Our regional health service runs moxibustion rooms in its clinics, where a therapist now holds smouldering moxa over each patient for half an hour.
We invite tenders for a mobile moxibustion robot: a jointed arm on a caster cart, carrying a moxa head with smoke extraction.

1. Supply 300 a year, for dry indoor rooms: 230 V, at most 800 W, IP20.
2. Our couches are 700 mm wide, 600 to 700 mm high and boxed in to the floor. With the cart's foot against the couch, the head's mouth must reach the couch's middle line, 350 mm in from the edge. It must stand square to back, flank or limb, 30 to 50 mm from the skin.
3. It burns our standard rolls, 40 mm in diameter and 40 mm long, for 30 minutes each. Staff change a roll with nothing but tongs. No ember may fall on the patient.
4. Smoke is taken at the head and filtered in the cart. Our own technicians change filters from outside with hand tools.
5. If the mains or the smoke extraction fails, or someone presses the emergency stop, the head leaves the patient by itself. After a mains failure, extraction runs on until the roll has burnt out.
6. A person may lean on the head with 150 N anywhere in the treatment area, or on the push handle with 300 N. The cart must not tip and nothing may break.
7. Whichever way the casters point, the cart stands on a 10° slope when parked and on 5° when working.
8. Parked, it is at most 650 mm wide and 950 mm long. It weighs no more than 85 kg.
9. Heads and screens must be open to later tenders. The tool flange is to ISO 9409-1-50-4-M6 and carries 5 kg, head included; the screen mount is VESA 75.

---

**What the couch asks of the cart**

The couch is boxed in, so no foot can reach under it. The skirt's front lies 260 mm ahead of the arm's first axis, so the mouth must work 260 + 350 = 610 mm ahead of that axis. There, 150 N on the head is the case that sizes the cart. Casters can swivel inward: with 30 mm of trail, the front stems at 178 mm leave a tipping line at only 148 mm.

**Choices that shape the machine**

| Question | Taken | Alternative | Why it loses |
|---|---|---|---|
| Axes | six | lift column with a flat-swinging arm, four axes | its mouth always points straight down, and item 2 asks for flanks |
| Standing firm | 30 mm steel base plate | 10 mm plate, 29 kg lighter | tips at 610 mm, see below |
| Joint sizes | three large, three small | one large size | 1.98 kg of motor and gear per joint against 0.53 kg: 4.4 kg more near the wrist, about 37 Nm more at the shoulder |
| Smoke hose | outside the arm | through the joints | the hose is 22 mm; the joint bores are 16 and 9 mm |

**Ballast against the mass limit**

The plate weighs 188,000 mm² × 30 mm × 7.85 g/cm³ = 44 kg. I estimate the whole cart at 98 kg. At 610 mm:

- Tipping: 150 N × (0.610 − 0.148) m = 69 Nm.
- Holding: 961 N × 0.148 m = 142 Nm, less about 62 Nm for the arm's own overhang, leaves 80 Nm.
- At 85 kg, holding falls to about 61 Nm, and the cart tips. With a 10 mm plate it falls to about 37 Nm.

On this base items 6 and 8 therefore conflict, and the mass goes over. The casters must stand further out under a larger skirt, within 650 × 950 mm, until the cart holds at 85 kg with a 5 kg head too, leant on at its far rim; how far is to be worked out. The mouth must then work as much further ahead: even 100 mm more makes 710 of the arm's 922 mm, but J2's torque there is to be checked. The stems stand in the skirt's outermost corners.

**The arm, axis by axis**

The links are 425 and 395 mm, with 102 mm more to the tool axis: 922 mm in all. The deck and first axis lean 15° toward the couch, which costs J1 some gravity torque.

A large motor gives 1.27 Nm. Through 100:1, at about 65 % efficiency, that is 83 Nm; 3000 rpm becomes 180°/s. Torques below include 5 kg at the flange and rest on estimated link masses.

| Axis | Needs, Nm | Rated / peak, Nm |
|---|---|---|
| J1 | 114 × sin 15° = 30 | 83 / 150 |
| J2 | about 70 over the couch, 114 stretched out | 83 / 150 |
| J3 | about 47 | 83 / 150 |
| J4 | about 9 in the wrist's worst pose | 10 / 28 |
| J5 | about 6 | 10 / 28 |
| J6 | about 1.3 | 10 / 28 |

A person's 150 N on the head puts 150 × 0.206 = 31 Nm on J4, above its peak. The drive can yield there, and under a 5 kg head so can J2's, at about 70 + 150 × 0.6 = 160 Nm. So at 90 % of a drive's peak, 135 or 25 Nm, the controller stops the arm and drops its brakes until the push ends. Below that, but above 40 N on the force sensor, it draws the head in; whether both keep it off the skin is to be tested. With power off, J2's brake slips only at 2.2 × 100 = 220 Nm. J4's must hold 31 + 9 = 40 Nm, and 51 under a lean on the head's far rim, 75 mm further out. A 130 N wave spring would let it slip at 48 Nm, so the small joints have 165 N springs: 0.61 × 100 = 61 Nm. Whether J4's gear, with its 28 Nm peak, bears those 51 Nm at rest, and up to 61 Nm when the brake catches a moving joint, is to be confirmed with its supplier. So is J2's gear, with its 150 Nm peak: it must bear 70 + 150 × 0.675 = 171 Nm at rest under a far-rim lean, and up to 220 Nm when caught.

J1's crossed-roller bearing sees about 171 Nm of tilt. Over its 91 mm roller circle that is a couple of 1.9 kN, to be confirmed against the supplier's rating.

**Brakes that fall in without power**

A spring lifts a pin into a six-pointed star on the rotor. Points 60° apart let a standing joint sag by at most 0.6° before it is caught, or 7 mm at 650 mm. The star slips under its wave spring, so rotor and gear aren't stopped dead. A solenoid with 3 mm of stroke holds the pin clear.

**Fire above skin**

The roll sits in a lift-out steel basket, its ember 14 mm above the mouth. Below it are a grate, a ring igniter and a 0.4 mm ash screen. The igniter hangs from steatite pillars inside a steel heat shield, so no plastic is fastened to it. The lid unscrews by hand.

About 6 m³/h of air gives 0.55 m/s inward through the 62 mm mouth. The filter box is a length of square tube, with no long seam to leak. A vacuum switch cuts the igniter outside its pressure window, and the controller then lifts the head.

**Pieces and how 300 a year makes them**

| Pieces | Material | Process | What it asks of the shape |
|---|---|---|---|
| Joint housings | A356 | investment cast, machined | seats bored from the front; rear floor milled to a height set from that front face |
| Elbow | A356 | sand cast, turned | round sections along the bend |
| Link tubes, flanges | 6061-T6, 7075-T6 | turned | bored ends for bonded spigots |
| Caps | ABS | moulded | 2.5 mm wall, 2° draft |
| Head shells, lid | PBT-GF30 | moulded | 3 mm wall, rounded inside corners |
| Cart shells | ABS | vacuum formed, routed | 2.2° draft, split into front and rear |
| Base plate, column plates | S235 | cut, tapped | flat outlines |
| Posts, handle | S235 tube | sawn; bent | one section each |
| Hose guides, blocks | PETG, ABS | printed | no tooling |
| Brake pins, sleeves | 42CrMo4, bronze | turned | round |

Motors, gears, bearings, encoders, casters, supplies, blower, filters, force sensor and screen are bought.

**Handle and column**

The handle stands on a 56 × 10 mm steel arm welded over the rear posts. With 300 N at the grip, the arm's neck sees 300 × 0.326 = 98 Nm, or 105 MPa; S235 yields at 235.

**Cables and hoses**

A power pair and a bus pair run from board to board through the hollow joints. The head cable follows the arm in a white conduit, with the smoke hose beside it. Outside hoses can't follow full turns, so the controller limits the joints to ±165 or ±175°.

**Assembly and service**

The base comes first, then casters, supplies, the welded column with its switchgear, and the filter unit. The arm is built on the bench and lowered into its foot. Shells, deck and screen close the cart. Four screws open the filter door, and the cassettes pull out by straps. Three or four screws open a joint's cap, with every plug on top of the board.

**Check against the brief**

| Item | Verdict |
|---|---|
| 1 Supply | IP20 by design, to be proved with the test finger; a 750 W supply feeds everything, but at full output it keeps to 800 W only if at least 750 / 800 = 94 % efficient. Its supplier must confirm that, or the controller must cap the arm's current; the 800 W at full load is to be tested |
| 2 Reach | met: the controller allows 650 mm; 610 needed, or 627 with a front caster's pedal swung forward. Standing square to back, flanks and limbs, 30 to 50 mm from the skin at both couch heights, is to be tested |
| 3 Roll, embers | roll change met if the lid stays cool enough to grip; that, burning time and ember retention to be tested |
| 4 Smoke, filters | filter access met; capture to be tested |
| 5 Failures | 50 Wh at 75 W gives 40 minutes for the roll's 30, and 32 from a pack aged to 80 %, by when it must be replaced; lost mains, lost suction or a stop lifts the head, the stop by 150 mm before the brakes fall in; all to be tested |
| 6 Leaning on the head | missed with a 5 kg head or a lean on the far rim: by calculation the cart doesn't tip under a lean right over the mouth, with 11 Nm to spare at 610 mm and 2 Nm at 650; that, and the strength of arm, sensor and head, are to be tested. The margin is for the 1.6 kg head: a 5 kg one takes 15 Nm more, a lean on the far rim 150 × 0.075 = 11 Nm, and with either the cart would tip |
| 6 Leaning on the handle | the steel arm holds, at 105 MPa; the screen bracket, its welds and the estimated 33 Nm to spare against tipping are to be tested |
| 7 Slopes | estimated 14° parked, 9° in the worst working pose, both with the 1.6 kg head; to be tested, and to be worked out for a 5 kg one |
| 8 Size | met: 582 mm wide with casters swung out, about 855 mm long |
| 8 Mass | missed: about 98 kg |
| 9 Interfaces, 5 kg | interfaces met; 5 kg over the couch not shown even with its centre at the flange, where J4 takes about 9 of its 10 Nm on estimated masses, and missed with it further off. There, or stretched right out, J4 or J2 passes its rated torque, for short times only; J4 needs a higher rating, which adds weight at the wrist: its gear and motor are to be worked out |

Weak spots, and what must change:

- Stretched beyond the treatment area, about 64 N ahead or sideways and 43 N backward lifts a caster. There the cart relies on the 40 N sensor limit, which is too high for a 5 kg head: its extra 33 N leave only about 31 and 10 N. The reach limits must be safety-rated, in hand guiding too, so that the arm never stretches that far; that may take another controller.
- With casters locked, a level pull of about 95 N at the parked head lifts one. A push test at 15 % of weight would ask 144 N, or 125 N at 85 kg. At the elbow, 1.36 m up, it takes 0.15 × 1.36 = 0.20 m from the centre of mass to the tipping line, a little more than 650 mm of width can give: besides the wider stance, the arm must be parked lower.
- Only the controller keeps the arm off deck, screen and handle. The safety-rated limits must leave room for a hand there.

The model below still lacks these changes. The stance, the lower parking, J4's rating and the safety-rated limits hold up its release.

design.py (build123d, millimetres) builds the pieces and their assembly, and ends with product, the parts list, where each made piece names the folder of its shop programs. Its other words: bodies: what moves as one, the first standing still; joins: how the copies of a body hold; joints: a tree, each at 0 in the pose drawn; stops: copies that meet at the end of a range; couples: gears, screws, belts and cables; followers: pushed along until they touch; springs: their two ends; cables: drawn only; order: each copy with the way it comes from, and how far; show: about six seconds of the product at work; yearly: how many are made in a year; spec: the ratings, loads, sizes and flows of such a product; drives: what moves each axis; tools: tool points with their payload; unit: two parts of one bought reducer or screw. Part 1 of 5:

FILE: design.py
"""Mobile moxibustion robot: a six-axis arm on a caster cart, carrying a moxa head with smoke extraction."""

import functools
import math
from bisect import bisect
from collections import namedtuple
from types import SimpleNamespace

from build123d import *


# ---------------------------------------------------------------- arm: axes and pose
DECK_Z, DECK_TILT = 978, 15  # the deck, and the first axis with it, leans toward the bed
BASE_HEIGHT, UPPER_ARM, FOREARM, ELBOW_OFFSET = 152, 425, 395, 115
SHOULDER_ABOVE_DECK = 69
POSE = (-4.5, -68, 140, 3, 0.5, 5)
TRAVEL = (175, 175, 165, 175, 175, 175)  # each way from the stretched arm; within these the controller keeps the arm clear of itself, of the cart and of the smoke hose
RATIO = 100

# Two joint sizes. z runs along the joint's axis from the branch's axis, the output lies toward -z, the branch toward +x.
LARGE = SimpleNamespace(
    name="Large", barrel=116, branch=111, blend=7, front=-61, band=10, face=67, crease=(-29, 0.48),
    seam=(42, 0.29), top=75, cap_edge=5, post_r=44, posts=(45, 135, 225, 315), post=15, grooves=(5, 38), facet=(36, 8),
    lip=107, socket=90, socket_depth=14, pocket=74, floor=57.5, way=(47, 18, -9, 32), dowel=(3, 40), radial=(4, 14, 8),
    gear=110, gear_z=(-56, -27), gear_bolts=(4, 40, 12, 51), gear_boss=74, output_z=-61, output_bolts=(5, 16, 8, 27), web=7, dish=68, hub=(28, 6),  # seat, bolt circle and length of a size 25 hat-type unit
    wave=(60, -49, -41), seat_z=-24, stator=(90, 56, -17, 1), winding=5, bulkhead=(8, 18), room=105, lead_hole=(14, 38, 7), retainer=(38.1, 2.1), v_ring=(20, 4),
    bearing=("6805", 25, 37, 7, 28.8), shaft=(21, 30), groove=(23.9, 1.2), tube=(20, 2), brake=(90, 32), star=(36, 8), washer=(33, 390), encoder=44,
    board=98, board_turn=90, notch=(-26, 14, -22), power_lead=4.4, motor_lead=4,
    rated=83, peak=150, motor="frameless motor 90 x 18, 48 V 400 W, 1.27 N m at 3000 rpm", reducer="hollow strain wave reducer, size 25, 100:1, with crossed roller bearing and lip seal")
SMALL = SimpleNamespace(
    name="Small", barrel=76, branch=73.5, blend=4, front=-39, band=9, face=54, crease=(-20, 0.39),
    seam=(32, 0.22), top=61.5, cap_edge=4, post_r=26.5, posts=(60, 180, 300), post=8, grooves=(4, 21), facet=(18, 15),
    lip=70, socket=57, socket_depth=13, pocket=45, floor=37.5, way=(27, 16, -7, 26), dowel=(2, 24.5), radial=(3, 10, 6),
    gear=70, gear_z=(-35, -15), gear_bolts=(3, 30, 8, 32), gear_boss=46, output_z=-38.5, output_bolts=(3, 10, 6, 16), web=5, dish=41, hub=(18, 2.5),  # seat, bolt circle and length of a size 14 hat-type unit
    wave=(36, -31.5, -25), seat_z=-12.5, stator=(50, 30, -8, 3), winding=3.5, bulkhead=(7.5, 14.5), room=68, lead_hole=(10, 26, 4), retainer=(26.8, 1.9), v_ring=(10, 3),
    bearing=("6803", 17, 26, 5, 19.9), shaft=(13, 20), groove=(16.2, 1.0), tube=(12, 1.5), brake=(120, 22), star=(30, 0), washer=(22, 165), encoder=30,
    board=63, board_turn=150, notch=(-32, -4.5, -12.5), power_lead=2.8, motor_lead=3,
    rated=10, peak=28, motor="frameless motor 50 x 11, 48 V 100 W, 0.3 N m at 3000 rpm", reducer="hollow strain wave reducer, size 14, 100:1, with crossed roller bearing and lip seal")
# All sockets lie on their sides on top of the drive board, under the cap: where the pins stand, where the lead turns down past the board, and the span of the pegs
Socket, SOCKET_PEG = namedtuple("Socket", "pins drop pegs", defaults=[0]), (1.7, 7.2)  # Molex Nano-Fit: the pegs' holes, and their distance from the pins
SOCKETS = {"Large": {"branch power": Socket((16, -9), (2.5, -49.8)), "motor": Socket((-11.5, 27), (-11.5, -36)), "tube power": Socket((18, 34), (-3.2, 0)), "wrist power": Socket((31, 16), (-2, 2), 2.5),
                     "branch bus": Socket((-2, -13), (-3, -49.8)), "tube bus": Socket((19, 1.5), (2, -2)), "encoder": Socket((-23, -13), (-23, -24)), "brake": Socket((34, -20), (32, 0))},
           "Small": {"branch power": Socket((-24.5, 7), (-26.5, -18), 2.5), "motor": Socket((-9, 17.5), (-9, -24.5), 5), "tube power": Socket((11, 23), (-1, 1), 2.5),
                     "branch bus": Socket((-15.5, -5), (-22.5, -19)), "tube bus": Socket((17, 3), (1.2, -1.2)), "encoder": Socket((3.5, -14.5), (-5.5, -14.5)), "brake": Socket((9, -25.5), (19, -11))}}
BUS_LEAD, SOCKET_AXIS = 1.8, 2.6  # the CAN pair, and the height of the leads over the board
LEAD_IN, RUN_GAP, SLIP, PRESS, BEARING_PRESS, BEARING_PLAY, WAVE_PRESS, STRETCH = 0.5, 0.5, 0.04, 0.02, 0.01, 0.02, 0.025, 0.978
CAP_WALL, CAP_RIB, CAP_GAP, CAP_DRAFT = 2.5, 1.5, 0.4, 2
CAP_FILLET, FACET_BLEND = CAP_WALL / 2, 10  # at the roots of the bosses, and under the facet's edge
SEAL_CORD, SEAL_GROOVE = 1.5, (2.1, 1.2)  # O-ring at each joint's interface
PRELOAD_WASHER, SLIP_SPRING, RING_PLAY = 1.5, (5, 3), 0.02  # fitted height; free and fitted height; the encoder rings on their pilots
RETAINER_LAND, RETAINER_GROOVE, RETAINER_T = 1.5, 0.7, 0.64  # the spiral ring before the fixed bearing
RING_SETTING, LIP_PRESS, V_RING_GRIP = 0.3, 0.2, 0.7  # room to set the output encoder's ring; how far the V-ring is drawn into its counterface and its seat
# Heights above the bulkhead's milled rear face, alike in both sizes
CAST_FLOOR, BEARING_HUB, LEAD_SLEEVE = 1, 2.5, (-5, 15)
STAR_Z, STAR_T, PIN_HEAD, PIN_STEM, PIN_NECK = 7, 2, (9, 3.5, 6.5), 6, 3
ENCODER_Z, ENCODER_T, READER_T, FLANGE_Z, FLANGE_T, BOARD_Z, BOARD_T = 14.9, 3, 1.6, 20, 2, 32, 1.6
SOLENOID, PLUNGER_Z, PIN_STROKE, BRAKE_SPRING = (13, 16, 8), 16, 3, (8.5, 0.5)

FOOT_D, FOOT_FLANGE, FOOT_CIRCLE = 149, 12, 132  # four M8 and two dowels
FOOT_BOLTS, FOOT_DOWELS = (0, 90, 180, 270), (45, 225)
UPPER_TUBE, FLARE_END, UPPER_SPIGOT = (88.9, 3.2), 105, 24
LINK_BOLT_R, LINK_BOLT_SEAT = 49.5, 87
UPPER_BORE, FORE_BORE, GLUE_PLAY, CROSS_PIN, LINK_DOWEL = 83.5, 70, 0.15, (4, 8), 29  # the tubes' bored ends, the pins that clock them, and the angle of the link flange's dowel
LINK_BOLTS = [quarter + side for quarter in (0, 90, 180, 270) for side in (-13, 13)]
FORE_TUBE, ELBOW_END, WRIST_END, FORE_SPIGOT = (75, 3), 78, 312, 20
TOOL_D, TOOL_SEAM, TOOL_SHOULDER, TOOL_FACE, TOOL_BUTTON = 74, -66, -93.5, -100, -80
ISO_FLANGE = SimpleNamespace(circle=50, spigot=63, recess=31.5, depth=6.2, dowel=6, bolts=(45, 135, 225, 315))  # ISO 9409-1-50-4-M6
TOOL_DOWEL_PROUD = 4
TOOL_SCREW_R, SENSOR_FACE, BRACKET_FACE, BRACKET_SCREW_R = 18.5, -116, -131, 30
CONDUIT, HOSE, HEAD_CABLE = 34, 22, 12
UPPER_COLLAR, UPPER_GUIDE, UPPER_GUIDE_TILT = (150, 212), (-46, 62, 172), 25
FORE_COLLAR, FORE_GUIDE, FORE_HOSE_RING = (164, 216), (-10, 66), (24, 80)
GUIDE_SPAN = (FORE_COLLAR[0], 272)
COLLAR_WALL, COLLAR_GAP, COLLAR_EAR, COLLAR_SCREW_STEP, FORE_SPLIT = 2.5, 0.6, 8, 14, -50

# ---------------------------------------------------------------- head: x points from the sixth axis to the burner, z = 0 is the bracket's face
HEAD_X, HEAD_D, HEAD_WALL, HEAD_TOP, HEAD_SEAM, HEAD_BOTTOM = 104, 149, 3, 9, -55, -67
HEAD_FILLET, PILLAR_FILLET, RECESS_FILLET = HEAD_WALL / 2, 1, 0.75  # inside corners: between walls, under the hollow pillars, round the bracket
HEAD_DRAFT, TAIL = 0.7, [(HEAD_SEAM, 39.5), (-62, 34), (HEAD_BOTTOM, 28)]  # height, half width; the tail's taper begins at the seam
NECK_D, NECK_TOP, LID_D, LID_TOP, LID_THREAD, LID_RIBS = 130, 23, 106, 41, (90, 2), 12
OUTLET_D, OUTLET_BOTTOM, OUTLET_BORE, OUTLET_TAB = 114, -88, 62, (10, 7)
HEAD_FLOOR, FLOOR_RAMP, INSERT_Z, OUTLET_SEAT, NECK_PILOT, NECK_FOOT = -62.5, 20, -59, 1.5, 100, -3
OUTLET_GATE, GATE_POCKET = 180, (1, 4)  # the gate's angle; the depth of the pocket for its vestige, and the degrees to spare at each end of the bayonet's turn
ASH_SCREEN, ASH_SCREEN_Z, ASH_SCREW_R = (82, 1), -82, 36.5
BAYONET_R, BAYONET_STUDS, BAYONET_TURN, STUD_SHOULDER, STUD_HEAD, LOCK_ANGLE = 51, (30, 150, 270), 10, (4, 3.2), (7, 1.8), 330  # the outlet's bayonet and its lock screw
SIDE_GLAND, NECK_SCREW_R, PILLAR_TOP = (20, -25), 55, -12
HEAD_SCREWS = [(HEAD_X + 64 * math.cos(math.radians(a)), 64 * math.sin(math.radians(a))) for a in (45, 135, 225, 315)]
THIRDS = (60, 180, 300)
# The ember stands 14 above the mouth. Through grate, igniter and mesh 490 mm2 of it see the skin, which gets 1.3 kW/m2 at a gap of 30 and 0.7 at 50
SHIELD_TUBE, SHIELD_TOP, CUP, GRATE_Z, GRATE_T, GRATE_R = (88.9, 1.6), NECK_FOOT + 2.4, (50, 1.5, 42), -75.5, 1.5, 37
GRATE_OPEN, GRATE_BARS, IGNITER, IGNITER_LEAD = 44, (6, 7.5), (58, 36, 1.5), (50, 210)  # count and pitch; outside, bore and thickness; radius and angle
# The igniter hangs in the heat shield on three steatite pillars of about 110 K/W each, so that no plastic is fastened to it; the shield reaches down past it, and stays under 110 C
SHIELD_FOOT_Z, SHIELD_FLANGE, PILLAR, LEAD_PORT, PROBE_AT = -80, 93, (8, 20, 6), 6, (180, -12)  # the pillars' diameter, length and thread depth; the probe's angle and height
GUIDE_LEVELS, BAIL_W, BAIL_TOP = (GRATE_Z + PILLAR[1], -38), 4, 16.5
BAFFLE_D, BAFFLE_TOP, BAFFLE_SCREW_R, SPARK_MESH, CERAMIC_SPACER = 70, 20, 29, (48, 0.6), 10
# The board leans and has its eyes at its low end. They look under the outlet's rim, and have the skin under the burner in view from 30 to 150 below the mouth
SENSOR_AT = Pos(-6, 0, -41) * Rot(0, -50, 0)
PANE, PANE_X, PANE_LEDGE, PANE_PLAY = (48, 30, 1), 4, 2, 0.2  # the sensors' window
MOUNT_X, MOUNT_Y, MOUNT_H = (-15, 21), (15, 22), 35
SENSOR_BOARD, SENSOR_PLUG, SENSOR_SCREWS = (46, 40), (9, -10), [(-4, -16), (-4, 16), (19, 0)]
SENSOR_EYES = {"thermal array": (-16.5, -4), "range": (-19, 6), "pointers": [(-7, -9), (-7, 9), (-7, 0)]}

# ---------------------------------------------------------------- cart: the buttons face -y
SHELL_WALL, PARTING_Y, SEAM_GAP, SHELL_DRAFT, HEM_Z, REAR_FULLNESS = 3.5, 28, 0.1, 2.2, 130, 2.5
# height, half width, front, rear, fullness of the front
TRUNK = [(HEM_Z, 231, -253, 234, 3.3), (160, 247, -260, 239, 3.1), (200, 247, -257, 241, 3.1), (260, 225, -249, 235, 3.1), (330, 189, -230, 212, 3.3),
         (400, 158, -204, 173, 3.6), (480, 127, -172, 130, 3.8), (560, 102, -143, 102, 4), (640, 90, -122, 93, 4.2), (720, 89, -113, 90, 4.4),
         (800, 104, -109, 95, 4.8), (860, 121, -111, 105, 4.7), (920, 132, -115, 113, 4.3), (DECK_Z, 132, -119, 117, 4.3)]
REAR_CORNERS = [(HEM_Z, 4.6), (160, 2.8), (200, 1.2), (260, 0.3), (330, 0)]  # height, fullness added toward the back, where the skirt covers the rear casters
LEAN_SPAN = (815, 930)  # over these heights the sections tip over to lie along the deck
LOBES = [(780, 76), (860, 113), (900, 134), (930, 149), (950, 156), (965, 158), (DECK_Z, 158)]  # height, half width of the deck's side lobes
LOBE_FRONT, LOBE_REAR, NOSE = (78, 3.2), (44, 2.2), (104, 126, 2.1)  # depth and fullness; the nose's half width first
SHOULDER_DROP, WING_X, SHOULDER_SLOPE, SHOULDER_ROUND, RIM_ROUND = (24, 15), 130, 1.7, 30, (2.5, 9)
SHIELD_FOOT, SHIELD_SIZE, SHIELD_BEVEL, SHIELD_DEPTH = 783, (110, 150), 12, [(780, 11), (865, 10), (915, 8), (DECK_Z, 7)]
POWER_Z, STOP_Z, BUTTON_HOLE = 862, 811, 22.5
SKIRT_VENT = SimpleNamespace(y=-35, z=373, across=101, up=101, pitch=(12.5, 9.5), d=5)
WAIST_VENT = SimpleNamespace(y=PARTING_Y - 1, z=738, across=41, up=77, pitch=(7.5, 5.5), d=3)
DECK_T, DECK_GAP, DECK_HOLE, DECK_FRAME_T, DECK_POST = 4, 0.9, 123, 4, 75
DECK_FRAME = [(34, -85), (68, -56), (86, -37), (126, -23), (142, 6), (134, 36), (108, 62), (96, 90), (44, 107)]  # right half
CONDUIT_AT, HOOD, HOOD_SCREWS, DECK_MAGNET, MAGNET = (-82, 72), (212, 60, 102, 7), [(-42, 81), (42, 81)], (112, -6), (8, 2)
DECK_POSTS = [(x, y) for x in (-66, 66) for y in (-50, 50)]
BLOCK_SCREW_X, NOSE_BLOCK_Y, REAR_BLOCK_Y, FRONT_HEM_Y, REAR_HEM_Y, BLOCK_T, BOND = 18, -76, 99, -228, 209, 12, 0.15
SEAM_RIB, SEAM_RIB_T, SEAM_LAP, SEAM_RIB_PLAY = 16, {-1: 8, 1: 5}, 3, {-1: 0.35, 1: 0.7}  # width; thickness and play at the seam of the front and the rear ribs
SEAM_RIB_SPAN, SEAM_STUDS, SEAM_SOCKET = (190, 770), (215, 395, 575, 755), (4.2, 7.5)  # levels; the grommet's bore and hole

# The plate is the ballast, and carries the casters in the skirt's outermost corners; the cart is moved by its handle.
# At work the controller keeps the burner within 650 of the first axis, within 500 of it sideways and backward, and under 250 mm/s.
# If the force sensor reads a push of over 40 N, in any pose, the arm draws the head in toward the cart and warns.
# At 90 % of any drive's peak torque the controller stops the arm and drops its brakes until the push ends
BASE_Z, BASE_T, BASE_CHAMFER = 145, 30, 1
BASE_OUTLINE = [(100, -241), (186, -196), (222, -90), (222, 30), (209, 180), (140, 220)]  # right half
CASTERS = [(-171, -178, 6), (171, -178, -52), (-192, 164, 20), (192, 164, 160)]  # x, y, the way each trails
WHEEL_D, WHEEL_W, WHEEL_GAP, TRAIL, TYRE = 100, 18, 26, 30, 11
POST, POST_X, POST_Y = (30, 2, 3), 40, (-35, 50)  # side, wall, corner
COLUMN_FOOT, COLUMN_BOLTS = (176, 172, 10), [(x, y) for x in (-74, 74) for y in (-64, 79)]
ARM_PLATE, ARM_PLATE_T, HARNESS_HOLE = [(76, -82, -12), (76, 58, -10), (26, 78, -30)], 12, 36  # right half
SHELF_Z, SHELF_T, SHELF_Y, FAN_X, FAN, FAN_HOLES = 320, 2, (-152, 78), 96, (80, 25), 71.5
TRAY_Y, TRAY_X, TRAY_Z, TRAY_T, TRAY_FOOT = (-208, -98), 136, 232, 1.5, 24
FILTER_BOX, FILTER_Y, FILTER_LENGTH, FILTER_BACK_T, PLENUM = (150, 4, 8), 105, 100, 4, 10  # side, wall and corner of its tube first
FILTER_PORT_AT, FILTER_FEET, FILTER_STOP, BLOWER_SCREWS = (20, 76), (50, 5.5), 55, [(-38, -38), (38, 38)]
DOOR_T, DOOR_LUG, DOOR_SCREW_STEP, GASKET_T, GASKET_SQUEEZED = 2, (18, 124, 8), 50, 5, 3.4
INLET_X, INLET_Y, INLET_Z, INLET_CUT, INLET_FOOT = -128, 196, 216, (28, 48), 58  # IEC 60320 C14 module
COLLAR_LEDGE, DOOR_SLEEVE, DOOR_SLEEVE_PROUD, FLOW_PORT_AT = 2.5, 2.5, 2.5, (20, 76)  # the collars round door and inlet, and the vacuum switch's place in the filter box
HOSE_PORT = (50, 838)  # y, z on the right flank
SCREEN, SCREEN_HUMP, SCREEN_TOP, SCREEN_TILT, VESA, VESA_UP = (344, 190, 10), (200, 88, 13), (222, 1001), 20, 75, 47
SCREEN_ARM_Z, SCREEN_ARM_T, SCREEN_ARM_W, SCREEN_ARM_END, SCREEN_ARM_CHAMFER, BRACKET_T, BRACKET_W = 798, 10, 56, 352, 0.5, 3, 100
HANDLE, HANDLE_GRIP, HANDLE_BEND, HANDLE_GAP, HANDLE_Y = (20, 1.5), 220, 40, 30, 326  # the straight bar's length, the bends' radius, the gap between the tube's ends
ARM_SCREWS = [(x, y) for x in (-16, 16) for y in (HANDLE_Y - 17, HANDLE_Y + 17)]
ARM_TOOLING_HOLE = (0, POST_Y[1])  # holds the screen arm's root while its edges are chamfered
# Bought units that stand on two screws: size, place, turn
UNITS = {"Arm supply": ((230, 120, 41), (0, -158, BASE_Z + BASE_T), 0), "Auxiliary supply": ((140, 97, 30), (-152, -8, BASE_Z + BASE_T), 90),
         "Computer": ((140, 105, 40), (152, -8, BASE_Z + BASE_T), 90), "Arm controller": ((216, 104, 45), (0, -153, TRAY_Z), 0),
         "Back-up supply": ((84, 60, 72), (131, 132, BASE_Z + BASE_T), 0),
         "Mains terminal": ((56, 30, 40), (-66, -104, SHELF_Z + SHELF_T), 90), "Safety relay": ((56, 23, 70), (-36, -104, SHELF_Z + SHELF_T), 90),
         "Contactor-1": ((56, 36, 62), (-3, -104, SHELF_Z + SHELF_T), 90), "Contactor-2": ((56, 36, 62), (36, -104, SHELF_Z + SHELF_T), 90),
         "Arm breaker": ((56, 18, 60), (66, -104, SHELF_Z + SHELF_T), 90)}
SWITCHGEAR = ("Mains terminal", "Safety relay", "Contactor-1", "Contactor-2", "Arm breaker")
UNIT_EAR, EARTH_AT, COLUMN_EARTH_AT = 7, (-168, 112), (-72, -8)

CONDUIT_ARCH = [(-103, 26, 1104), (-76, 16, 1142), (-26, 25, 1155)]
CONDUIT_LOOP = [(130, 268, 1138), (110, 380, 1187), (78, 455, 1249), (44, 455, 1323), (32, 359, 1372)]
HOSE_ARCH = [(111, -235, 1402), (101, -164, 1438), (86, -71, 1431)]
HOSE_LOOP = [(78, 365, 1372), (80, 470, 1320), (98, 476, 1250), (145, 420, 1202), (158, 310, 1158)]
HOSE_DROP = [(126, 96, 1022), (133, 178, 881), (230, 194, 823), (266, 141, 797), (240, 81, 791)]
HOSE_INSIDE = [(47, 15, 826), (21, -8, 744), (42, 5, 617), (76, 25, 408), (152, 27, 300), (182, 100, 268), (160, 160, 268)]
CABLE_LOOP = [(20, 12, 1383), (-5, -64, 1376), (-58, -128, 1330), (-94, -148, 1257), (-95, -163, 1202), (-66, -181, 1169), (-15, -192, 1158)]
SENSOR_LOOP = [(50, 24, 1372), (80, 10, 1325), (80, 2, 1275), (93, -7, 1269), (120, -4, 1298), (168, -10, 1296), (186, -56, 1284), (170, -110, 1248)]

PITCH = {2: 0.4, 3: 0.5, 4: 0.7, 5: 0.8, 6: 1, 8: 1.25, 12: 1.75}
TAP_DRILL = {3: 2.5, 4: 3.3, 5: 4.2, 6: 5, 8: 6.8, 12: 10.2}
CLEARANCE = {3: 3.4, 4: 4.5, 5: 5.5, 6: 6.6, 8: 9}
ON_FLOOR, HANGING = (Align.CENTER, Align.CENTER, Align.MIN), (Align.CENTER, Align.CENTER, Align.MAX)
UP, DOWN = Vector(0, 0, 1), Vector(0, 0, -1)


# ================================================================ sketches and hole patterns
def polar(r, angle, z=0):
    return Vector(r * math.cos(math.radians(angle)), r * math.sin(math.radians(angle)), z)


def spread(count, start=0):
    return [start + 360 * k / count for k in range(count)]


def frame(origin, z, x):
    return Location(Plane(origin, x_dir=x, z_dir=z))


def outline(points, plane=Plane.XY):
    """A closed sketch; a third number at a corner is a chamfer, a negative one a radius."""
    with BuildSketch(plane) as sketch:
        Polygon(*[p[:2] for p in points], align=None)
        for u, v, size in (p for p in points if len(p) == 3):
            corner = sketch.vertices().sort_by_distance((u, v, 0))[0]
            chamfer(corner, size) if size > 0 else fillet(corner, -size)
    return sketch.sketch


def profile(*points):
    """The half section of a round piece, as (diameter, z) corners."""
    return outline([(p[0] / 2, *p[1:]) for p in points], Plane.XZ)


Holes = namedtuple("Holes", "places d depth tap tap_depth sink ream pitch point", defaults=(0, 0, 0, False, 0, False))


def circle_of(r, angles, z, way, place=Location()):
    """Mouths and directions of holes on a bolt circle."""
    return [((place * Pos(polar(r, a, z))).position, (place * Pos(way)).position - place.position) for a in angles]


def spokes(r, angles, z, place=Location()):
    """Mouths and directions of holes that point at the axis."""
    return [((place * Pos(polar(r, a, z))).position, (place * Pos(polar(-1, a))).position - place.position) for a in angles]


def through_face(points, z, way=DOWN):
    return [(Vector(x, y, z), way) for x, y in points]


def tapped(places, size, depth, through=False):
    """A coarse thread of that depth, or two pitches more if it goes through, drilled three pitches deeper."""
    run_out = 2 * PITCH[size] + 0.2 if through else 0
    return Holes(places, TAP_DRILL[size], round(depth + run_out + 3 * PITCH[size], 1), size, round(depth + run_out, 1))


def drill(*patterns):
    """Cuts hole patterns into the part that is being built."""
    for holes in patterns:
        with Locations(*[Plane(at, z_dir=-way) for at, way in holes.places]):
            Cylinder(holes.d / 2, holes.depth, align=HANGING, mode=Mode.SUBTRACT)
            if holes.sink:
                with Locations((0, 0, 1)):
                    Cone(holes.d / 2, holes.sink / 2 + 1, (holes.sink - holes.d) / 2 + 1, align=HANGING, mode=Mode.SUBTRACT)
            if holes.ream or holes.point:
                with Locations((0, 0, -holes.depth)):
                    Cone(0, holes.d / 2, 0.3 * holes.d, align=HANGING, mode=Mode.SUBTRACT)
            if holes.tap:
                Cylinder(holes.tap / 2, holes.tap_depth, align=HANGING, mode=Mode.SUBTRACT)


def curved_edges(edges, z0, z1):
    return edges.filter_by(GeomType.LINE, reverse=True).filter_by_position(Axis.Z, z0, z1)


def edges_at(edges, z):
    return edges.filter_by(lambda edge: all(abs((edge @ t).Z - z) < 0.001 for t in (0, 0.5, 1)))


def tube(d, bore, z0, z1):
    with BuildPart() as part:
        revolve(profile((bore, z0), (d, z0), (d, z1), (bore, z1)))
    return part.part


# ================================================================ cart: the skin
DECK = Pos(0, 0, DECK_Z) * Rot(DECK_TILT, 0, 0)


def along(rows, z):
    """The values of a table at height z, on smooth curves through its rows."""
    k = min(max(bisect([row[0] for row in rows], z) - 1, 0), len(rows) - 2)
    before, a, b, after = rows[max(k - 1, 0)], rows[k], rows[k + 1], rows[min(k + 2, len(rows) - 1)]
    step, values = b[0] - a[0], []
    t = (z - a[0]) / step
    for i in range(1, len(a)):
        left, mid, right = [(q[i] - p[i]) / (q[0] - p[0]) if q is not p else None for p, q in ((before, a), (a, b), (b, after))]
        start = mid if left is None else (left * step + mid * (a[0] - before[0])) / (b[0] - before[0])
        end = mid if right is None else (right * step + mid * (after[0] - b[0])) / (after[0] - a[0])
        start = start if left is not None else 2 * mid - end
        inside = (1 + 2 * t) * (1 - t) ** 2 * a[i] + t * (1 - t) ** 2 * step * start + t * t * (3 - 2 * t) * b[i] + t * t * (t - 1) * step * end
        values.append(a[i] + start * (z - a[0]) if t < 0 else b[i] if t > 1 else inside)
    return values


def ease(t):
    t = min(max(t, 0), 1)
    return t * t * (3 - 2 * t)


def blend(a, b, size):
    """The larger of two radii, with the corner between them rounded over size."""
    return max(a, b) + max(size - abs(a - b), 0) ** 3 / (6 * size * size)


def lean(level):
    return math.tan(math.radians(DECK_TILT)) * ease((level - LEAN_SPAN[0]) / (LEAN_SPAN[1] - LEAN_SPAN[0]))


@functools.cache
def row_sizes(level):
    return (*along(TRUNK, level), along(LOBES, max(level, LOBES[0][0]))[0], lean(level))


def skin(level, angle, side):
    """The outer skin on the section at that level: angle 0 is the middle of the front (side -1) or rear (side 1), 90 the seam."""
    half, front, rear, fullness, lobe, slope = row_sizes(level)
    depth = PARTING_Y - front if side < 0 else rear - PARTING_Y
    way = math.atan2(half * math.sin(math.radians(angle)), depth * math.cos(math.radians(angle)))
    sin, cos = math.sin(way), math.cos(way)
    oval = lambda w, d, n: (abs(sin / w) ** n + abs(cos / d) ** n) ** (-1 / n)
    below = DECK_Z - level
    if side > 0:
        r = blend(oval(half, depth, REAR_FULLNESS + along(REAR_CORNERS, level)[0] * cos ** 2), oval(lobe, *LOBE_REAR), 30)
    else:
        r = oval(half, depth, fullness)
        if level > SHIELD_FOOT - 10:
            plinth, sunk = [blend(oval(*NOSE) - inset, oval(lobe, *LOBE_FRONT), 22) for inset in (0, 0.02 * max(below - 35, 0) ** 2)]
            # The shoulder falls away from the plinth's wall
            drop = SHOULDER_DROP[0] + (SHOULDER_DROP[1] - SHOULDER_DROP[0]) * ease(abs(plinth * sin) / WING_X)
            r = -blend(-r, -plinth - (below - drop) * SHOULDER_SLOPE, SHOULDER_ROUND)
            # The shield is a dished panel with a bevelled edge, half an oval that opens upward; a wing stands at each side of it
            x, z = abs(r * sin), level + slope * (PARTING_Y - r * cos)
            inside = (1 - ((x / SHIELD_SIZE[0]) ** 2.1 + max(1 - (z - SHIELD_FOOT) / SHIELD_SIZE[1], 0) ** 2.1) ** (1 / 2.1)) * (SHIELD_SIZE[1] - 0.5 * min(x, SHIELD_SIZE[0]))
            r = blend(sunk, r - along(SHIELD_DEPTH, z)[0] * ease(inside / SHIELD_BEVEL), 8)
    r -= RIM_ROUND[0] * ease(1 - below / RIM_ROUND[1])
    y = PARTING_Y + side * r * cos
    return Vector(r * sin * (1 - math.tan(math.radians(SHELL_DRAFT)) * r * cos / max(half, lobe)), y, level + slope * y)


def skin_at(level, angle, side):
    """A point of the skin, its outward normal, and the way up along it."""
    point = skin(level, angle, side)
    up = skin(level + 0.5, angle, side) - skin(level - 0.5, angle, side)
    across = skin(level, min(angle + 0.4, 90), side) - skin(level, max(angle - 0.4, -90), side)
    return point, across.cross(up).normalized() * -side, up


def shell_levels(side):
    """Sections lie close where the skin turns quickly, and run on past the rim, which is trimmed."""
    close_from, levels, step = (SHIELD_FOOT - 10, LOBES[3][0])[side > 0], [HEM_Z], 8
    while levels[-1] < DECK_Z:
        levels.append(levels[-1] + step)
        step = min(step * 1.25, 32, 4.5 + 0.25 * max(close_from - levels[-1], 0))
    return [HEM_Z + (z - HEM_Z) * (DECK_Z - HEM_Z) / (levels[-1] - HEM_Z) for z in levels] + [DECK_Z + step * k for k in (1, 2, 3, 4)]


@functools.cache
def wall_row(level, side):
    """Points of the outer and of the inner skin from seam to seam. At the hem and the rim both lie in the section's plane."""
    count, outer, inner = 44 if side < 0 else 28, [], []
    for k in range(count + 1):
        point, normal, up = skin_at(level, 90 * k / count, side)
        within = point - normal * SHELL_WALL
        if level <= HEM_Z or level >= DECK_Z - 1e-6:
            square = Vector(0, -lean(level), 1)
            within -= up * ((within - point).dot(square) / up.dot(square))
        for row, p in ((outer, point), (inner, within)):
            shift = PARTING_Y + side * SEAM_GAP - p.Y if k == count else 0
            row.append(p + Vector(0, shift, shift * lean(level)))
    return [[Vector(-p.X, p.Y, p.Z) for p in row[:0:-1]] + row for row in (outer, inner)]


def curve(points):
    return Edge.make_spline(points, parameters=list(range(len(points))))


def spans(points, step=4):
    """The same curve in short spans that meet without a kink, so that the skin is a row of narrow strips."""
    whole = curve(points).geom_adaptor()
    return [Edge.make_spline(points[k:k + step + 1], tangents=[Vector(whole.DN(end, 1)) for end in (k, k + step)], parameters=list(range(step + 1)), scale=False)
            for k in range(0, len(points) - 1, step)]


def wall_section(level, side):
    outer, inner = wall_row(level, side)
    return Wire([*spans(outer), Edge.make_line(outer[-1], inner[-1]), *spans(inner[::-1]), Edge.make_line(inner[0], outer[0])])


def flank(y, z):
    """The point of the right flank at y and z, and its outward normal."""
    side, level = math.copysign(1, y - PARTING_Y), z
    for _ in range(3):
        low, high = 0, 90
        for _ in range(14):
            angle = (low + high) / 2
            low, high = (angle, high) if abs(skin(level, angle, side).Y - PARTING_Y) > abs(y - PARTING_Y) else (low, angle)
        level = z - lean(level) * y
    return skin_at(level, angle, side)[:2]


def on_shield(z):
    """The place of a button on the shield's middle line."""
    level = z
    for _ in range(8):
        level += 0.8 * (z - skin(level, 0, -1).Z)
    point, normal, _ = skin_at(level, 0, -1)
    return frame(point, normal, (1, 0, 0))


@functools.cache
def shell_holes(side):
    """Both flanks' vents, ovals of holes on a diagonal grid, then the buttons' holes or the hose's."""
    patterns = []
    for vent in (SKIRT_VENT, WAIST_VENT):
        first = PARTING_Y - vent.pitch[0] / 2
        grid = [(first + i * vent.pitch[0], vent.z + j * vent.pitch[1]) for i in range(-15, 16) for j in range(-15, 16) if (i + j) % 2]
        spots = [flank(y, z) for y, z in grid if math.hypot((y - vent.y) / vent.across, (z - vent.z) / vent.up) < 1 and (y - PARTING_Y) * side > 0]
        places = [(Vector(s * p.X, p.Y, p.Z), Vector(-s * n.X, -n.Y, -n.Z)) for p, n in spots for s in (-1, 1)]
        patterns.append(Holes([(p - way, way) for p, way in places], vent.d, SHELL_WALL + 2))
    if side < 0:
        seats = [Plane(on_shield(z)) for z in (POWER_Z, STOP_Z)]
        return (*patterns, Holes([(seat.origin + seat.z_dir * 3, -seat.z_dir) for seat in seats], BUTTON_HOLE, SHELL_WALL + 6))
    point, normal = flank(*HOSE_PORT)
    return (*patterns, Holes([(point + normal * 3, -normal)], HOSE + 3, SHELL_WALL + 8))


@functools.cache
def shell_wall(side):
    return Solid.make_loft([wall_section(level, side) for level in shell_levels(side)]).split(Plane(DECK), Keep.BOTTOM)


def make_front_shell():
    with BuildPart() as shell:
        add(shell_wall(-1))
        drill(*shell_holes(-1))
    return shell.part


# ================================================================ arm: joints
def socket_frame(j):
    """The face of a housing's branch, with z pointing out of it."""
    return frame((j.face, 0, 0), (1, 0, 0), UP)


def socket_levels(j):
    """From a branch's face: the end of its lip, the radial screws, and the step that an output flange stops on."""
    return j.band - RUN_GAP, j.band / 2 - 0.3, j.band - RUN_GAP - j.socket_depth


def socket_outside(j):
    return [(j.lip, 0), (j.lip, socket_levels(j)[0], 0.3)]


def socket_inside(j):
    end, _, step = socket_levels(j)
    return [(j.socket, end, LEAD_IN), (j.socket, step), (j.pocket, step, 0.3)]


def socket_holes(j, place):
    """Countersunk holes round the lip, under the seam ring, and the dowel that clocks the flange."""
    _, screws, step = socket_levels(j)
    size, _, count = j.radial
    return [Holes(spokes(j.lip / 2, spread(count), screws, place), CLEARANCE[size], (j.lip - j.socket) / 2 + 2, sink=2.24 * size),
            Holes(circle_of(j.dowel[1], [180 + 180 / count], step, DOWN, place), j.dowel[0] + PRESS, 4.5, ream=True)]


def spigot_section(j, rise=0):
    """The outside of a plug that enters a branch, in that branch's frame, from its end up past the O-ring's groove."""
    step, d, (width, depth) = socket_levels(j)[2] + rise, j.socket - SLIP, SEAL_GROOVE
    return [(d, step, LEAD_IN), (d, step + 1.6), (j.socket - 2 * depth, step + 1.6), (j.socket - 2 * depth, step + 1.6 + width), (d, step + 1.6 + width)]


def spigot_holes(j, rise=0):
    """The radial threads are blind, so that they don't pass the O-ring by."""
    _, screws, step = socket_levels(j)
    size, length, count = j.radial
    return [tapped(spokes((j.socket - SLIP) / 2, spread(count), screws + rise), size, length - (j.lip - j.socket) / 2 + 1.6 * PITCH[size]),
            Holes(circle_of(j.dowel[1], [180 + 180 / count], step + rise, UP), j.dowel[0] - PRESS, 5.5, ream=True)]


def seam_plane(j, rise=0):
    return Plane((0, 0, j.seam[0] + rise), x_dir=(1, 0, j.seam[1]), z_dir=(-j.seam[1], 0, 1))


def fixed_bearing_z(j):
    """The rear bearing's outer ring lies between a spiral ring and a shoulder, and takes the wave generator's thrust both ways: 120 N at the large joint's peak torque, 40 N at the small one's."""
    return j.bulkhead[0] + RETAINER_LAND + RETAINER_GROOVE


def housing_bore(j):
    """Seats for gear, stator and rear bearing, all bored from the front."""
    _, bore, outside, width, _ = j.bearing
    (stator, _, _, stack_end), (below, above), seat, rear = j.stator, j.bulkhead, outside + BEARING_PLAY, fixed_bearing_z(j)
    return [(j.gear + SLIP + 2 * LEAD_IN, j.front), (j.gear + SLIP, j.front + LEAD_IN), (j.gear + SLIP, j.seat_z), (stator + SLIP, j.seat_z, LEAD_IN), (stator + SLIP, stack_end), (stator - 1.5, stack_end), (stator - 1.5, below),
            (seat, below, LEAD_IN), (seat, rear - RETAINER_GROOVE), (j.retainer[0], rear - RETAINER_GROOVE), (j.retainer[0], rear), (seat, rear),
            (seat, rear + width), (outside - 3.5, rear + width), (outside - 3.5, above + BEARING_HUB)]


def branch_section(j):
    """The turned end of the branch, in its own frame."""
    return [(j.branch, j.floor - j.face), (j.branch, 0), *socket_outside(j), *socket_inside(j), (j.pocket, j.floor - j.face)]


def lead_angle(j):
    """Where the motor's lead, with its plug, comes through the bulkhead."""
    x, y = SOCKETS[j.name]["motor"].drop
    return j.board_turn + round(math.degrees(math.atan2(y, x)))


def lead_hole_floor(j):
    """The hole lies wholly outside the circle of the brake star's points."""
    return polar(j.lead_hole[1], lead_angle(j), j.lead_hole[2])


def milled_floor(j):
    """Outside and inside of the ring that carries the spacers and the brake's spring. It is milled from the machined front face, as the encoders' and the brake's gaps depend on it."""
    return j.room - 4, j.bearing[2] + 7


def housing_holes(j):
    size, length, count, r = j.gear_bolts
    (below, above), lip_end = j.bulkhead, socket_levels(j)[0]
    patterns = [tapped(circle_of(r, spread(count, 180 / count), j.seat_z, UP), size, j.gear_z[0] + length - j.seat_z + 1), tapped(circle_of(j.post_r, j.posts, above, DOWN), 3, 6.5),
                Holes(circle_of(j.brake[1], [j.brake[0]], above, DOWN), PIN_STEM, above - below + 1, ream=True), *socket_holes(j, socket_frame(j))]
    if j is LARGE:
        patterns += [tapped(circle_of(LINK_BOLT_R, LINK_BOLTS, lip_end, DOWN, socket_frame(j)), 4, 10.5),
                     Holes(circle_of(LINK_BOLT_R, [LINK_DOWEL], lip_end, DOWN, socket_frame(j)), j.dowel[0] + PRESS, 4.5, ream=True)]
    return patterns


def harness_way(j):
    """The harness passes through it from the branch into the rear room."""
    floor, width, low, high = j.way
    with BuildPart() as part:
        with BuildSketch(Plane.YZ.offset(floor)):
            with Locations((0, (low + high) / 2)):
                SlotOverall(high - low, width, rotation=90)
        extrude(amount=j.face - floor)
    return part.part


def housing_skin(j, stock=0):
    """Barrel and branch, blended, with the crease that sweeps round the back; stock lengthens both ends."""
    with BuildPart() as skin_:
        with Locations(Pos(0, 0, j.front - 20) * Rot(0, 0, 180)):
            Cylinder(j.barrel / 2, j.top - j.front + 30, align=ON_FLOOR)
        with Locations(frame((0, 0, 0), (1, 0, 0), UP)):
            Cylinder(j.branch / 2, j.face + stock, align=ON_FLOOR)
        fillet([e for e in skin_.edges() if e.geom_type == GeomType.BSPLINE], j.blend)
        split(bisect_by=Plane.XY.offset(j.front - stock), keep=Keep.TOP)
        split(bisect_by=seam_plane(j), keep=Keep.BOTTOM)
        with BuildPart(mode=Mode.SUBTRACT):
            with Locations((-j.barrel / 2, 0, j.front - 10)):
                Box(j.barrel, 2 * j.barrel, j.barrel, align=ON_FLOOR)
            with Locations((1.3, 0, 0)):
                Cylinder(j.barrel / 2 + 0.4, 4 * j.barrel, mode=Mode.SUBTRACT)
            split(bisect_by=Plane((0, 0, j.crease[0]), z_dir=(-j.crease[1], 0, 1)), keep=Keep.BOTTOM)
    return skin_.part


def rear_room(j):
    """The cast room for brake, encoders and drive board."""
    floor, hub_top, hub = j.bulkhead[1] + CAST_FLOOR, j.bulkhead[1] + BEARING_HUB, milled_floor(j)[1] - 1
    flare = 2 * (j.top - floor) * math.tan(math.radians(1))
    return [(0, hub_top), (hub - 1, hub_top), (hub, floor), (j.room, floor, -1.5), (j.room + flare, j.top), (0, j.top)]


def housing(j):
    with BuildPart() as part:
        add(housing_skin(j))
        revolve(profile((0, j.front), *housing_bore(j), (0, j.bulkhead[1] + BEARING_HUB)), mode=Mode.SUBTRACT)
        revolve(profile(*rear_room(j)), mode=Mode.SUBTRACT)
        add(tube(*milled_floor(j), j.bulkhead[1], j.bulkhead[1] + BEARING_HUB), mode=Mode.SUBTRACT)
        with Locations(lead_hole_floor(j)):
            Cylinder(j.lead_hole[0] / 2, j.bulkhead[1] + BEARING_HUB - j.lead_hole[2], align=ON_FLOOR, mode=Mode.SUBTRACT)
        with Locations(socket_frame(j)):
            Cylinder(j.socket / 2 + 2, j.face - j.floor, align=HANGING, mode=Mode.SUBTRACT)
            add(revolve(profile((j.lip, j.floor - j.face), *branch_section(j)[3:]), mode=Mode.PRIVATE))
        add(harness_way(j), mode=Mode.SUBTRACT)
        drill(*housing_holes(j), Holes(circle_of(j.brake[1], [j.brake[0]], j.bulkhead[0], DOWN), PIN_STEM, 2.8))  # and the run-out of the brake pin's reamer
    return part.part


def make_large_housing():
    return housing(LARGE)


def make_small_housing():
    return housing(SMALL)


def cap_levels(j):
    """The foot of the cap's bosses, and the seat of its screws."""
    foot = j.bulkhead[1] + BOARD_Z + BOARD_T + j.post
    return foot, foot + CAP_WALL


def cap_cone(j, grow, top, edge=0):
    low, slope = j.seam[0] - j.seam[1] * j.barrel / 2 - 5, 2 * math.tan(math.radians(CAP_DRAFT))
    d = j.barrel + 1.4 + 2 * grow
    corner = (d - slope * (top - low), top)
    return profile((0, low), (d, low), (*corner, -edge) if edge else corner, (0, top))

def facet_plane(j, inset=0):
    """The cap's top falls away toward the branch."""
    start, slope = j.facet
    return Plane(Pos(start, 0, j.top) * Rot(0, slope, 0)).offset(-inset)


def cap_outside(j):
    """The cap as its mould's cavity sees it: rim bead, facet, screw recesses and the patch of grooves."""
    seat, (pitch, reach) = cap_levels(j)[1], j.grooves
    with BuildPart() as part:
        revolve(cap_cone(j, CAP_RIB, j.top, 1))
        split(bisect_by=seam_plane(j, 3), keep=Keep.BOTTOM)
        revolve(cap_cone(j, 0, j.top, j.cap_edge))
        split(bisect_by=seam_plane(j, CAP_GAP), keep=Keep.TOP)
        split(bisect_by=facet_plane(j), keep=Keep.BOTTOM)
        with Locations(*[polar(j.post_r, a, seat) for a in j.posts]):
            Cone(3.2, 3.5, j.top - seat, align=ON_FLOOR, mode=Mode.SUBTRACT)
        with BuildSketch(Plane.XY.offset(j.top)):
            for x in range(-pitch * (reach // pitch), j.facet[0] - 1, pitch):
                with Locations((x, 0)):
                    SlotOverall(round(2 * math.sqrt(reach ** 2 - x ** 2)), 1.6, rotation=90)
        extrude(amount=-0.4, mode=Mode.SUBTRACT)
    return part.part


def cap_room(j):
    """The cap's inside, rounded where wall and bosses meet the roof."""
    foot = cap_levels(j)[0]
    with BuildPart() as room:
        revolve(cap_cone(j, -CAP_WALL, j.top - CAP_WALL))
        split(bisect_by=facet_plane(j, CAP_WALL), keep=Keep.BOTTOM)
        fillet(room.edges().filter_by(Axis.Y), FACET_BLEND)
        fillet(curved_edges(room.edges(), j.seam[0], j.top), j.cap_edge - CAP_WALL)
        with Locations(*[polar(j.post_r, a, foot) for a in j.posts]):
            Cone(4.8, 5.1, j.top - foot, rotation=(0, 0, 180), align=ON_FLOOR, mode=Mode.SUBTRACT)
        fillet(curved_edges(room.edges(Select.LAST), foot + CAP_FILLET, j.top), CAP_FILLET)
    return room.part


def cap(j):
    seat = cap_levels(j)[1]
    with BuildPart() as part:
        add(cap_outside(j))
        add(cap_room(j), mode=Mode.SUBTRACT)
        drill(Holes(circle_of(j.post_r, j.posts, seat, DOWN), CLEARANCE[3], CAP_WALL))
    return part.part


def make_large_cap():
    return cap(LARGE)


def make_small_cap():
    return cap(SMALL)


def seam_ring(j):
    """Stretched over the lip, it hides the radial screws and closes the running gap."""
    d, bore, width = j.barrel - 1, round(STRETCH * j.lip, 1), j.band - 0.3
    with BuildPart() as part:
        revolve(profile((bore, 0), (d, 0, -0.8), (d, width, -0.8), (bore, width)))
    return part.part


def make_large_seam_ring():
    return seam_ring(LARGE)


def make_small_seam_ring():
    return seam_ring(SMALL)


def bearing_plate_holes(j):
    size, _, count, r = j.gear_bolts
    return [Holes(circle_of(r, spread(count, 180 / count), j.seat_z, DOWN), CLEARANCE[size], j.seat_z - j.gear_z[1] + 1)]


def preload_z(j):
    return j.seat_z - j.bearing[3] - PRELOAD_WASHER


def bearing_plate(j):
    """Its rim is clamped between gear and housing. Its hub reaches into the flexspline; the front bearing slides in it, and a wave washer preloads both bearings, which are sealed (2RS)."""
    outside, rim, floor = j.bearing[2], j.gear_z[1], preload_z(j)
    with BuildPart() as part:
        revolve(profile((outside - 4.5, floor - 2), (outside + 7, floor - 2, LEAD_IN), (outside + 7, rim), (j.gear, rim, 0.3), (j.gear, j.seat_z, 0.3),
                        (outside + BEARING_PLAY, j.seat_z, LEAD_IN), (outside + BEARING_PLAY, floor), (outside - 4.5, floor)))
        drill(*bearing_plate_holes(j))
    return part.part


def make_large_bearing_plate():
    return bearing_plate(LARGE)


def make_small_bearing_plate():
    return bearing_plate(SMALL)


def clip_z(j):
    return j.bulkhead[1] + STAR_Z + STAR_T + SLIP_SPRING[1] - 0.1


def wave_seat(j):
    return j.bearing[1] - 1 + WAVE_PRESS


def rotor_shaft(j):
    """Seats for the wave generator, both bearings and the magnet ring, then the brake's circlip, and a shouldered seat for the rotor encoder's ring."""
    (bore, body), (_, seat, _, _, ring), (groove, width) = j.shaft, j.bearing, j.groove
    _, nose, wave_end = j.wave
    stack, rear, end, shoulder = j.stator[2], fixed_bearing_z(j), j.bulkhead[1] + ENCODER_Z + ENCODER_T, ring - 0.5
    with BuildPart() as part:
        revolve(profile((bore, nose, 0.3), (wave_seat(j), nose, 0.3), (wave_seat(j), wave_end), (seat + BEARING_PRESS, wave_end), (seat + BEARING_PRESS, j.seat_z), (shoulder, j.seat_z), (shoulder, stack - 2.5),
                        (body + 1.5, stack - 2.5), (body + 1.5, stack), (body - SLIP, stack), (body - SLIP, rear - 3), (shoulder, rear - 2), (shoulder, rear), (seat + BEARING_PRESS, rear),
                        (seat + BEARING_PRESS, rear + j.bearing[3]), (seat - SLIP, rear + j.bearing[3] + 0.5), (seat - SLIP, clip_z(j)), (groove, clip_z(j)), (groove, clip_z(j) + width + 0.1),
                        (seat - SLIP, clip_z(j) + width + 0.1), (seat - SLIP, end - ENCODER_T), (seat - 1 - RING_PLAY, end - ENCODER_T), (seat - 1 - RING_PLAY, end, 0.3), (bore, end, 0.3)))
    return part.part


def make_large_rotor_shaft():
    return rotor_shaft(LARGE)


def make_small_rotor_shaft():
    return rotor_shaft(SMALL)


def output_flange_holes(j):
    size, _, count, r = j.output_bolts
    return [Holes(circle_of(r, spread(count, 180 / count), j.output_z - j.web, UP), CLEARANCE[size], j.web + 1), *spigot_holes(j, j.front - j.band)]


def output_flange(j):
    """Piloted in the gear's output, it plugs into the next branch and carries the cable tube."""
    rise, (hub, length), (outside, wall) = j.front - j.band, j.hub, j.tube
    face, web = j.output_z, j.output_z - j.web
    with BuildPart() as part:
        revolve(profile((j.dish, socket_levels(j)[2] + rise, LEAD_IN), *spigot_section(j, rise), (j.socket - SLIP, face - 1.5, LEAD_IN), (j.gear_boss, face - 1.5), (j.gear_boss, face),
                        (hub - SLIP, face), (hub - SLIP, face + length, LEAD_IN), (outside - 1, face + length, 0.3), (outside - 1, web + 1.5), (outside - 2 * wall, web + 1.5),
                        (outside - 2 * wall, web, 0.8), (j.dish, web, -0.5)))
        drill(*output_flange_holes(j))
    return part.part


def make_large_output_flange():
    return output_flange(LARGE)


def make_small_output_flange():
    return output_flange(SMALL)


def output_ring_z(j):
    return j.bulkhead[1] + FLANGE_Z + FLANGE_T + READER_T + RUN_GAP


def output_tube(j):
    """Turns with the output and guards the harness from the rotor. One turned end is pressed into the output flange and carries the V-ring; on the other the absolute encoder's ring is bonded, set on a feeler over its reader."""
    (d, wall), front, nose, ring_z = j.tube, j.output_z - j.web + 1.5, j.wave[1], output_ring_z(j)
    seat, pilot, shoulder, end = d - 1 + 2 * PRESS, d - 1 - RING_PLAY, ring_z - RING_SETTING, ring_z + ENCODER_T
    with BuildPart() as part:
        revolve(profile((d - 2 * wall, front), (seat, front, 0.3), (seat, nose), (d, nose), (d, shoulder), (pilot, shoulder), (pilot, end, 0.3), (d - 2 * wall, end)))
    return part.part


def make_large_output_tube():
    return output_tube(LARGE)


def make_small_output_tube():
    return output_tube(SMALL)


def brake_star(j):
    """Six points that strike the brake pin's head; it slips under its wave spring, at 2.2 N m in the large joint and 0.61 in the small, until the rotor stands.
    The pin stops the star itself dead, so the large one is a light ring whose points spring on rounded roots."""
    tip, (hub, root) = j.brake[1] - PIN_NECK / 2 - 0.7, j.star
    with BuildPart() as part:
        with BuildSketch() as blank:
            Circle(hub / 2)
            with PolarLocations(0, 3, start_angle=j.brake[0] + 30, angular_range=180):
                SlotOverall(2 * tip, 5)
            if root:
                fillet([corner for corner in blank.vertices() if Vector(corner).length < hub / 2 + 1], root)
            Circle(j.bearing[1] / 2 + 0.1, mode=Mode.SUBTRACT)
        extrude(amount=STAR_T)
    return part.part


def make_large_brake_star():
    return brake_star(LARGE)


def make_small_brake_star():
    return brake_star(SMALL)


def brake_sleeve(j):
    """The star's friction face; it stands on the rear bearing's inner ring."""
    _, seat, _, width, race = j.bearing
    foot, star = fixed_bearing_z(j) + width, j.bulkhead[1] + STAR_Z
    with BuildPart() as part:
        revolve(profile((seat + SLIP, foot), (race - 0.2, foot), (race - 0.2, star), (seat + SLIP, star)))
    return part.part


def make_large_brake_sleeve():
    return brake_sleeve(LARGE)


def make_small_brake_sleeve():
    return brake_sleeve(SMALL)


def brake_pin(j):
    """Drawn held down by the solenoid, whose plunger only bears on its end; its stem then fills the bulkhead's thickness. Without power its spring lifts the head into the star's path."""
    (head, low, high), foot = PIN_HEAD, j.bulkhead[0] - j.bulkhead[1]
    with BuildPart() as part:
        revolve(profile((0, foot), (PIN_STEM - SLIP, foot, 0.3), (PIN_STEM - SLIP, low, -0.5), (head, low), (head, high, 0.3), (PIN_NECK, high), (PIN_NECK, PLUNGER_Z, 0.3), (0, PLUNGER_Z)))
    return part.part


def make_long_brake_pin():
    return brake_pin(LARGE)


def make_brake_pin():
    return brake_pin(SMALL)


def make_brake_spring():
    return tube(BRAKE_SPRING[0], BRAKE_SPRING[0] - 2 * BRAKE_SPRING[1], 0, PIN_HEAD[1])


def encoder_flange_holes(j):
    return [Holes(through_face([(0, 0)], FLANGE_T), j.tube[0] + 3, FLANGE_T + 3, ream=True),
            Holes(circle_of(j.brake[1], [j.brake[0]], FLANGE_T, DOWN), SOLENOID[2] - 0.75, FLANGE_T + 5, SOLENOID[2], FLANGE_T + 2, pitch=0.75)]


def encoder_flange_blank(j):
    with BuildSketch() as blank:
        Circle(j.encoder / 2 + 1)
        for angle, r, width in [*[(a, j.post_r, 9) for a in j.posts], (*j.brake, SOLENOID[0] + 2)]:
            with Locations(Rot(0, 0, angle) * Pos(r / 2, 0)):
                SlotCenterToCenter(r, width)
        with Locations(*[polar(j.post_r, a) for a in j.posts]):
            Circle(CLEARANCE[3] / 2, mode=Mode.SUBTRACT)
    return blank.sketch


def encoder_flange(j):
    """Carries both encoders' readers, the solenoid, and the bush that steadies the output tube."""
    with BuildPart() as part:
        extrude(encoder_flange_blank(j), FLANGE_T)
        drill(*encoder_flange_holes(j))
    return part.part


def make_large_encoder_flange():
    return encoder_flange(LARGE)


def make_small_encoder_flange():
    return encoder_flange(SMALL)


BOARD_FLIP = Rot(0, 180, 0)  # the drive board's parts face the motor


def on_board(x, y, z=0):
    """A point as it is seen from the cap, in the frame of the flipped board."""
    return -x, y


def along_socket(socket, ahead, aside=0):
    heading = (Vector(socket.drop) - Vector(socket.pins)).normalized()
    return Vector(socket.pins) + heading * ahead + UP.cross(heading) * aside


def board_screws(j):
    return [on_board(*polar(j.post_r, angle - j.board_turn)) for angle in j.posts]


def drive_board(j):
    """One notch clears the solenoid; the leads are laid into the other from the side, with their plugs on."""
    left, right, top = j.notch
    with BuildPart() as part:
        with BuildSketch():
            Circle(j.board / 2)
            with Locations(Rot(0, 0, 180 - j.brake[0] + j.board_turn) * Pos(j.brake[1] + 15, 0)):
                SlotCenterToCenter(30, SOLENOID[0] + 2, mode=Mode.SUBTRACT)
            with Locations(on_board((left + right) / 2, top - j.board / 2)):
                RectangleRounded(right - left, j.board, 2, mode=Mode.SUBTRACT)
            Circle(j.tube[0] / 2 - 1, mode=Mode.SUBTRACT)
            with Locations(*board_screws(j)):
                Circle(1.6, mode=Mode.SUBTRACT)
            with Locations(*[on_board(*along_socket(s, SOCKET_PEG[1], side * s.pegs / 2)) for s in SOCKETS[j.name].values() for side in (-1, 1) if s.pegs]):
                Circle(SOCKET_PEG[0] / 2, mode=Mode.SUBTRACT)
        extrude(amount=BOARD_T)
    return part.part


def make_large_drive_board():
    return drive_board(LARGE)


def make_small_drive_board():
    return drive_board(SMALL)


# ================================================================ arm: foot, links and tool end
FOOT_FACE = BASE_HEIGHT + LARGE.front - LARGE.band
ELBOW_FACE = ELBOW_OFFSET + LARGE.front - LARGE.band
ELBOW_SOCKET = frame((ELBOW_FACE, 0, 0), (1, 0, 0), UP)
# Sections round the bend: x and z on its inside, x and z on its outside, and the bore
ELBOW_ROWS = [(ELBOW_FACE, 55.5, ELBOW_FACE, -55.5, 66), (42.5, 56, 22, -54, 74), (41.3, 57.5, -1, -45, 82), (40.5, 60, -22, -26, 84),
              (40, 64, -36, 4, 78), (40, 70, -40, 41, 67), (40, ELBOW_END, -40, ELBOW_END, 56)]


def shifted(points, rise):
    return [(p[0], p[1] + rise, *p[2:]) for p in points]


def foot_holes():
    return [Holes(circle_of(FOOT_CIRCLE / 2, FOOT_BOLTS, 0, UP), CLEARANCE[8], FOOT_FLANGE + 1), Holes(circle_of(FOOT_CIRCLE / 2, FOOT_DOWELS, 0, UP), 6 + PRESS, FOOT_FLANGE + 3, ream=True),
            *socket_holes(LARGE, Pos(0, 0, FOOT_FACE))]


def make_foot():
    j = LARGE  # sunk below the deck
    with BuildPart() as part:
        revolve(profile((j.socket + 4, 0, LEAD_IN), (FOOT_D, 0, LEAD_IN), (FOOT_D, FOOT_FLANGE, 1), (j.branch, FOOT_FLANGE, -2), (j.branch, FOOT_FACE),
                        *shifted(socket_outside(j) + socket_inside(j), FOOT_FACE), (j.pocket, FOOT_FACE - 14), (j.socket + 4, FOOT_FACE - 24)))
        drill(*foot_holes())
    return part.part


UPPER_PIN_Z, FORE_PIN_Z = FLARE_END + UPPER_SPIGOT / 2, (ELBOW_END + FORE_SPIGOT / 2, WRIST_END - FORE_SPIGOT / 2)


def cross_holes(d, heights, fit, angle=0):
    """Reamed in a jig; their pins set the axes at a link's ends parallel while its epoxy cures."""
    return Holes([mouth for z in heights for mouth in spokes(d / 2, [angle], z)], CROSS_PIN[0] + fit, CROSS_PIN[1], ream=True)


def link_flange_holes():
    end = LARGE.face + socket_levels(LARGE)[0]
    return [Holes(circle_of(LINK_BOLT_R, LINK_BOLTS, end, UP), CLEARANCE[4], LINK_BOLT_SEAT - end + 1), Holes(circle_of(LINK_BOLT_R, [LINK_DOWEL], end, UP), LARGE.dowel[0] - PRESS, 5.5, ream=True),
            cross_holes(UPPER_BORE - GLUE_PLAY, [UPPER_PIN_Z], -PRESS)]


def link_flange_section():
    j, d = LARGE, UPPER_TUBE[0]
    end, spigot = j.face + socket_levels(j)[0], UPPER_BORE - GLUE_PLAY
    return profile((j.lip + SLIP, j.face + 0.2, LEAD_IN), (j.branch, j.face + 0.2), (j.branch, LINK_BOLT_SEAT + 1, -14), (d + 0.6, FLARE_END - 3), (d + 0.6, FLARE_END), (spigot, FLARE_END),
                   (spigot, FLARE_END + UPPER_SPIGOT, 1), (j.pocket, FLARE_END + UPPER_SPIGOT, LEAD_IN), (j.pocket, end, LEAD_IN), (j.lip + SLIP, end))


def make_link_flange():
    """The flared end of the upper arm. It slips over a branch's lip; eight recessed screws stand in pairs."""
    with BuildPart() as part:
        revolve(link_flange_section())
        with Locations(*[polar(LINK_BOLT_R, a, LINK_BOLT_SEAT) for a in LINK_BOLTS]):
            Cylinder(4, FLARE_END - LINK_BOLT_SEAT, align=ON_FLOOR, mode=Mode.SUBTRACT)
        drill(*link_flange_holes())
    return part.part


def round_tube(size, z0, z1):
    with BuildPart() as part:
        with BuildSketch(Plane.XY.offset(z0)):
            Circle(size[0] / 2)
            Circle(size[0] / 2 - size[1], mode=Mode.SUBTRACT)
        extrude(amount=z1 - z0)
    return part.part


UPPER_TUBE_HOLES, FORE_TUBE_HOLES = cross_holes(UPPER_TUBE[0], [UPPER_PIN_Z, UPPER_ARM - UPPER_PIN_Z], PRESS), cross_holes(FORE_TUBE[0], FORE_PIN_Z, PRESS)
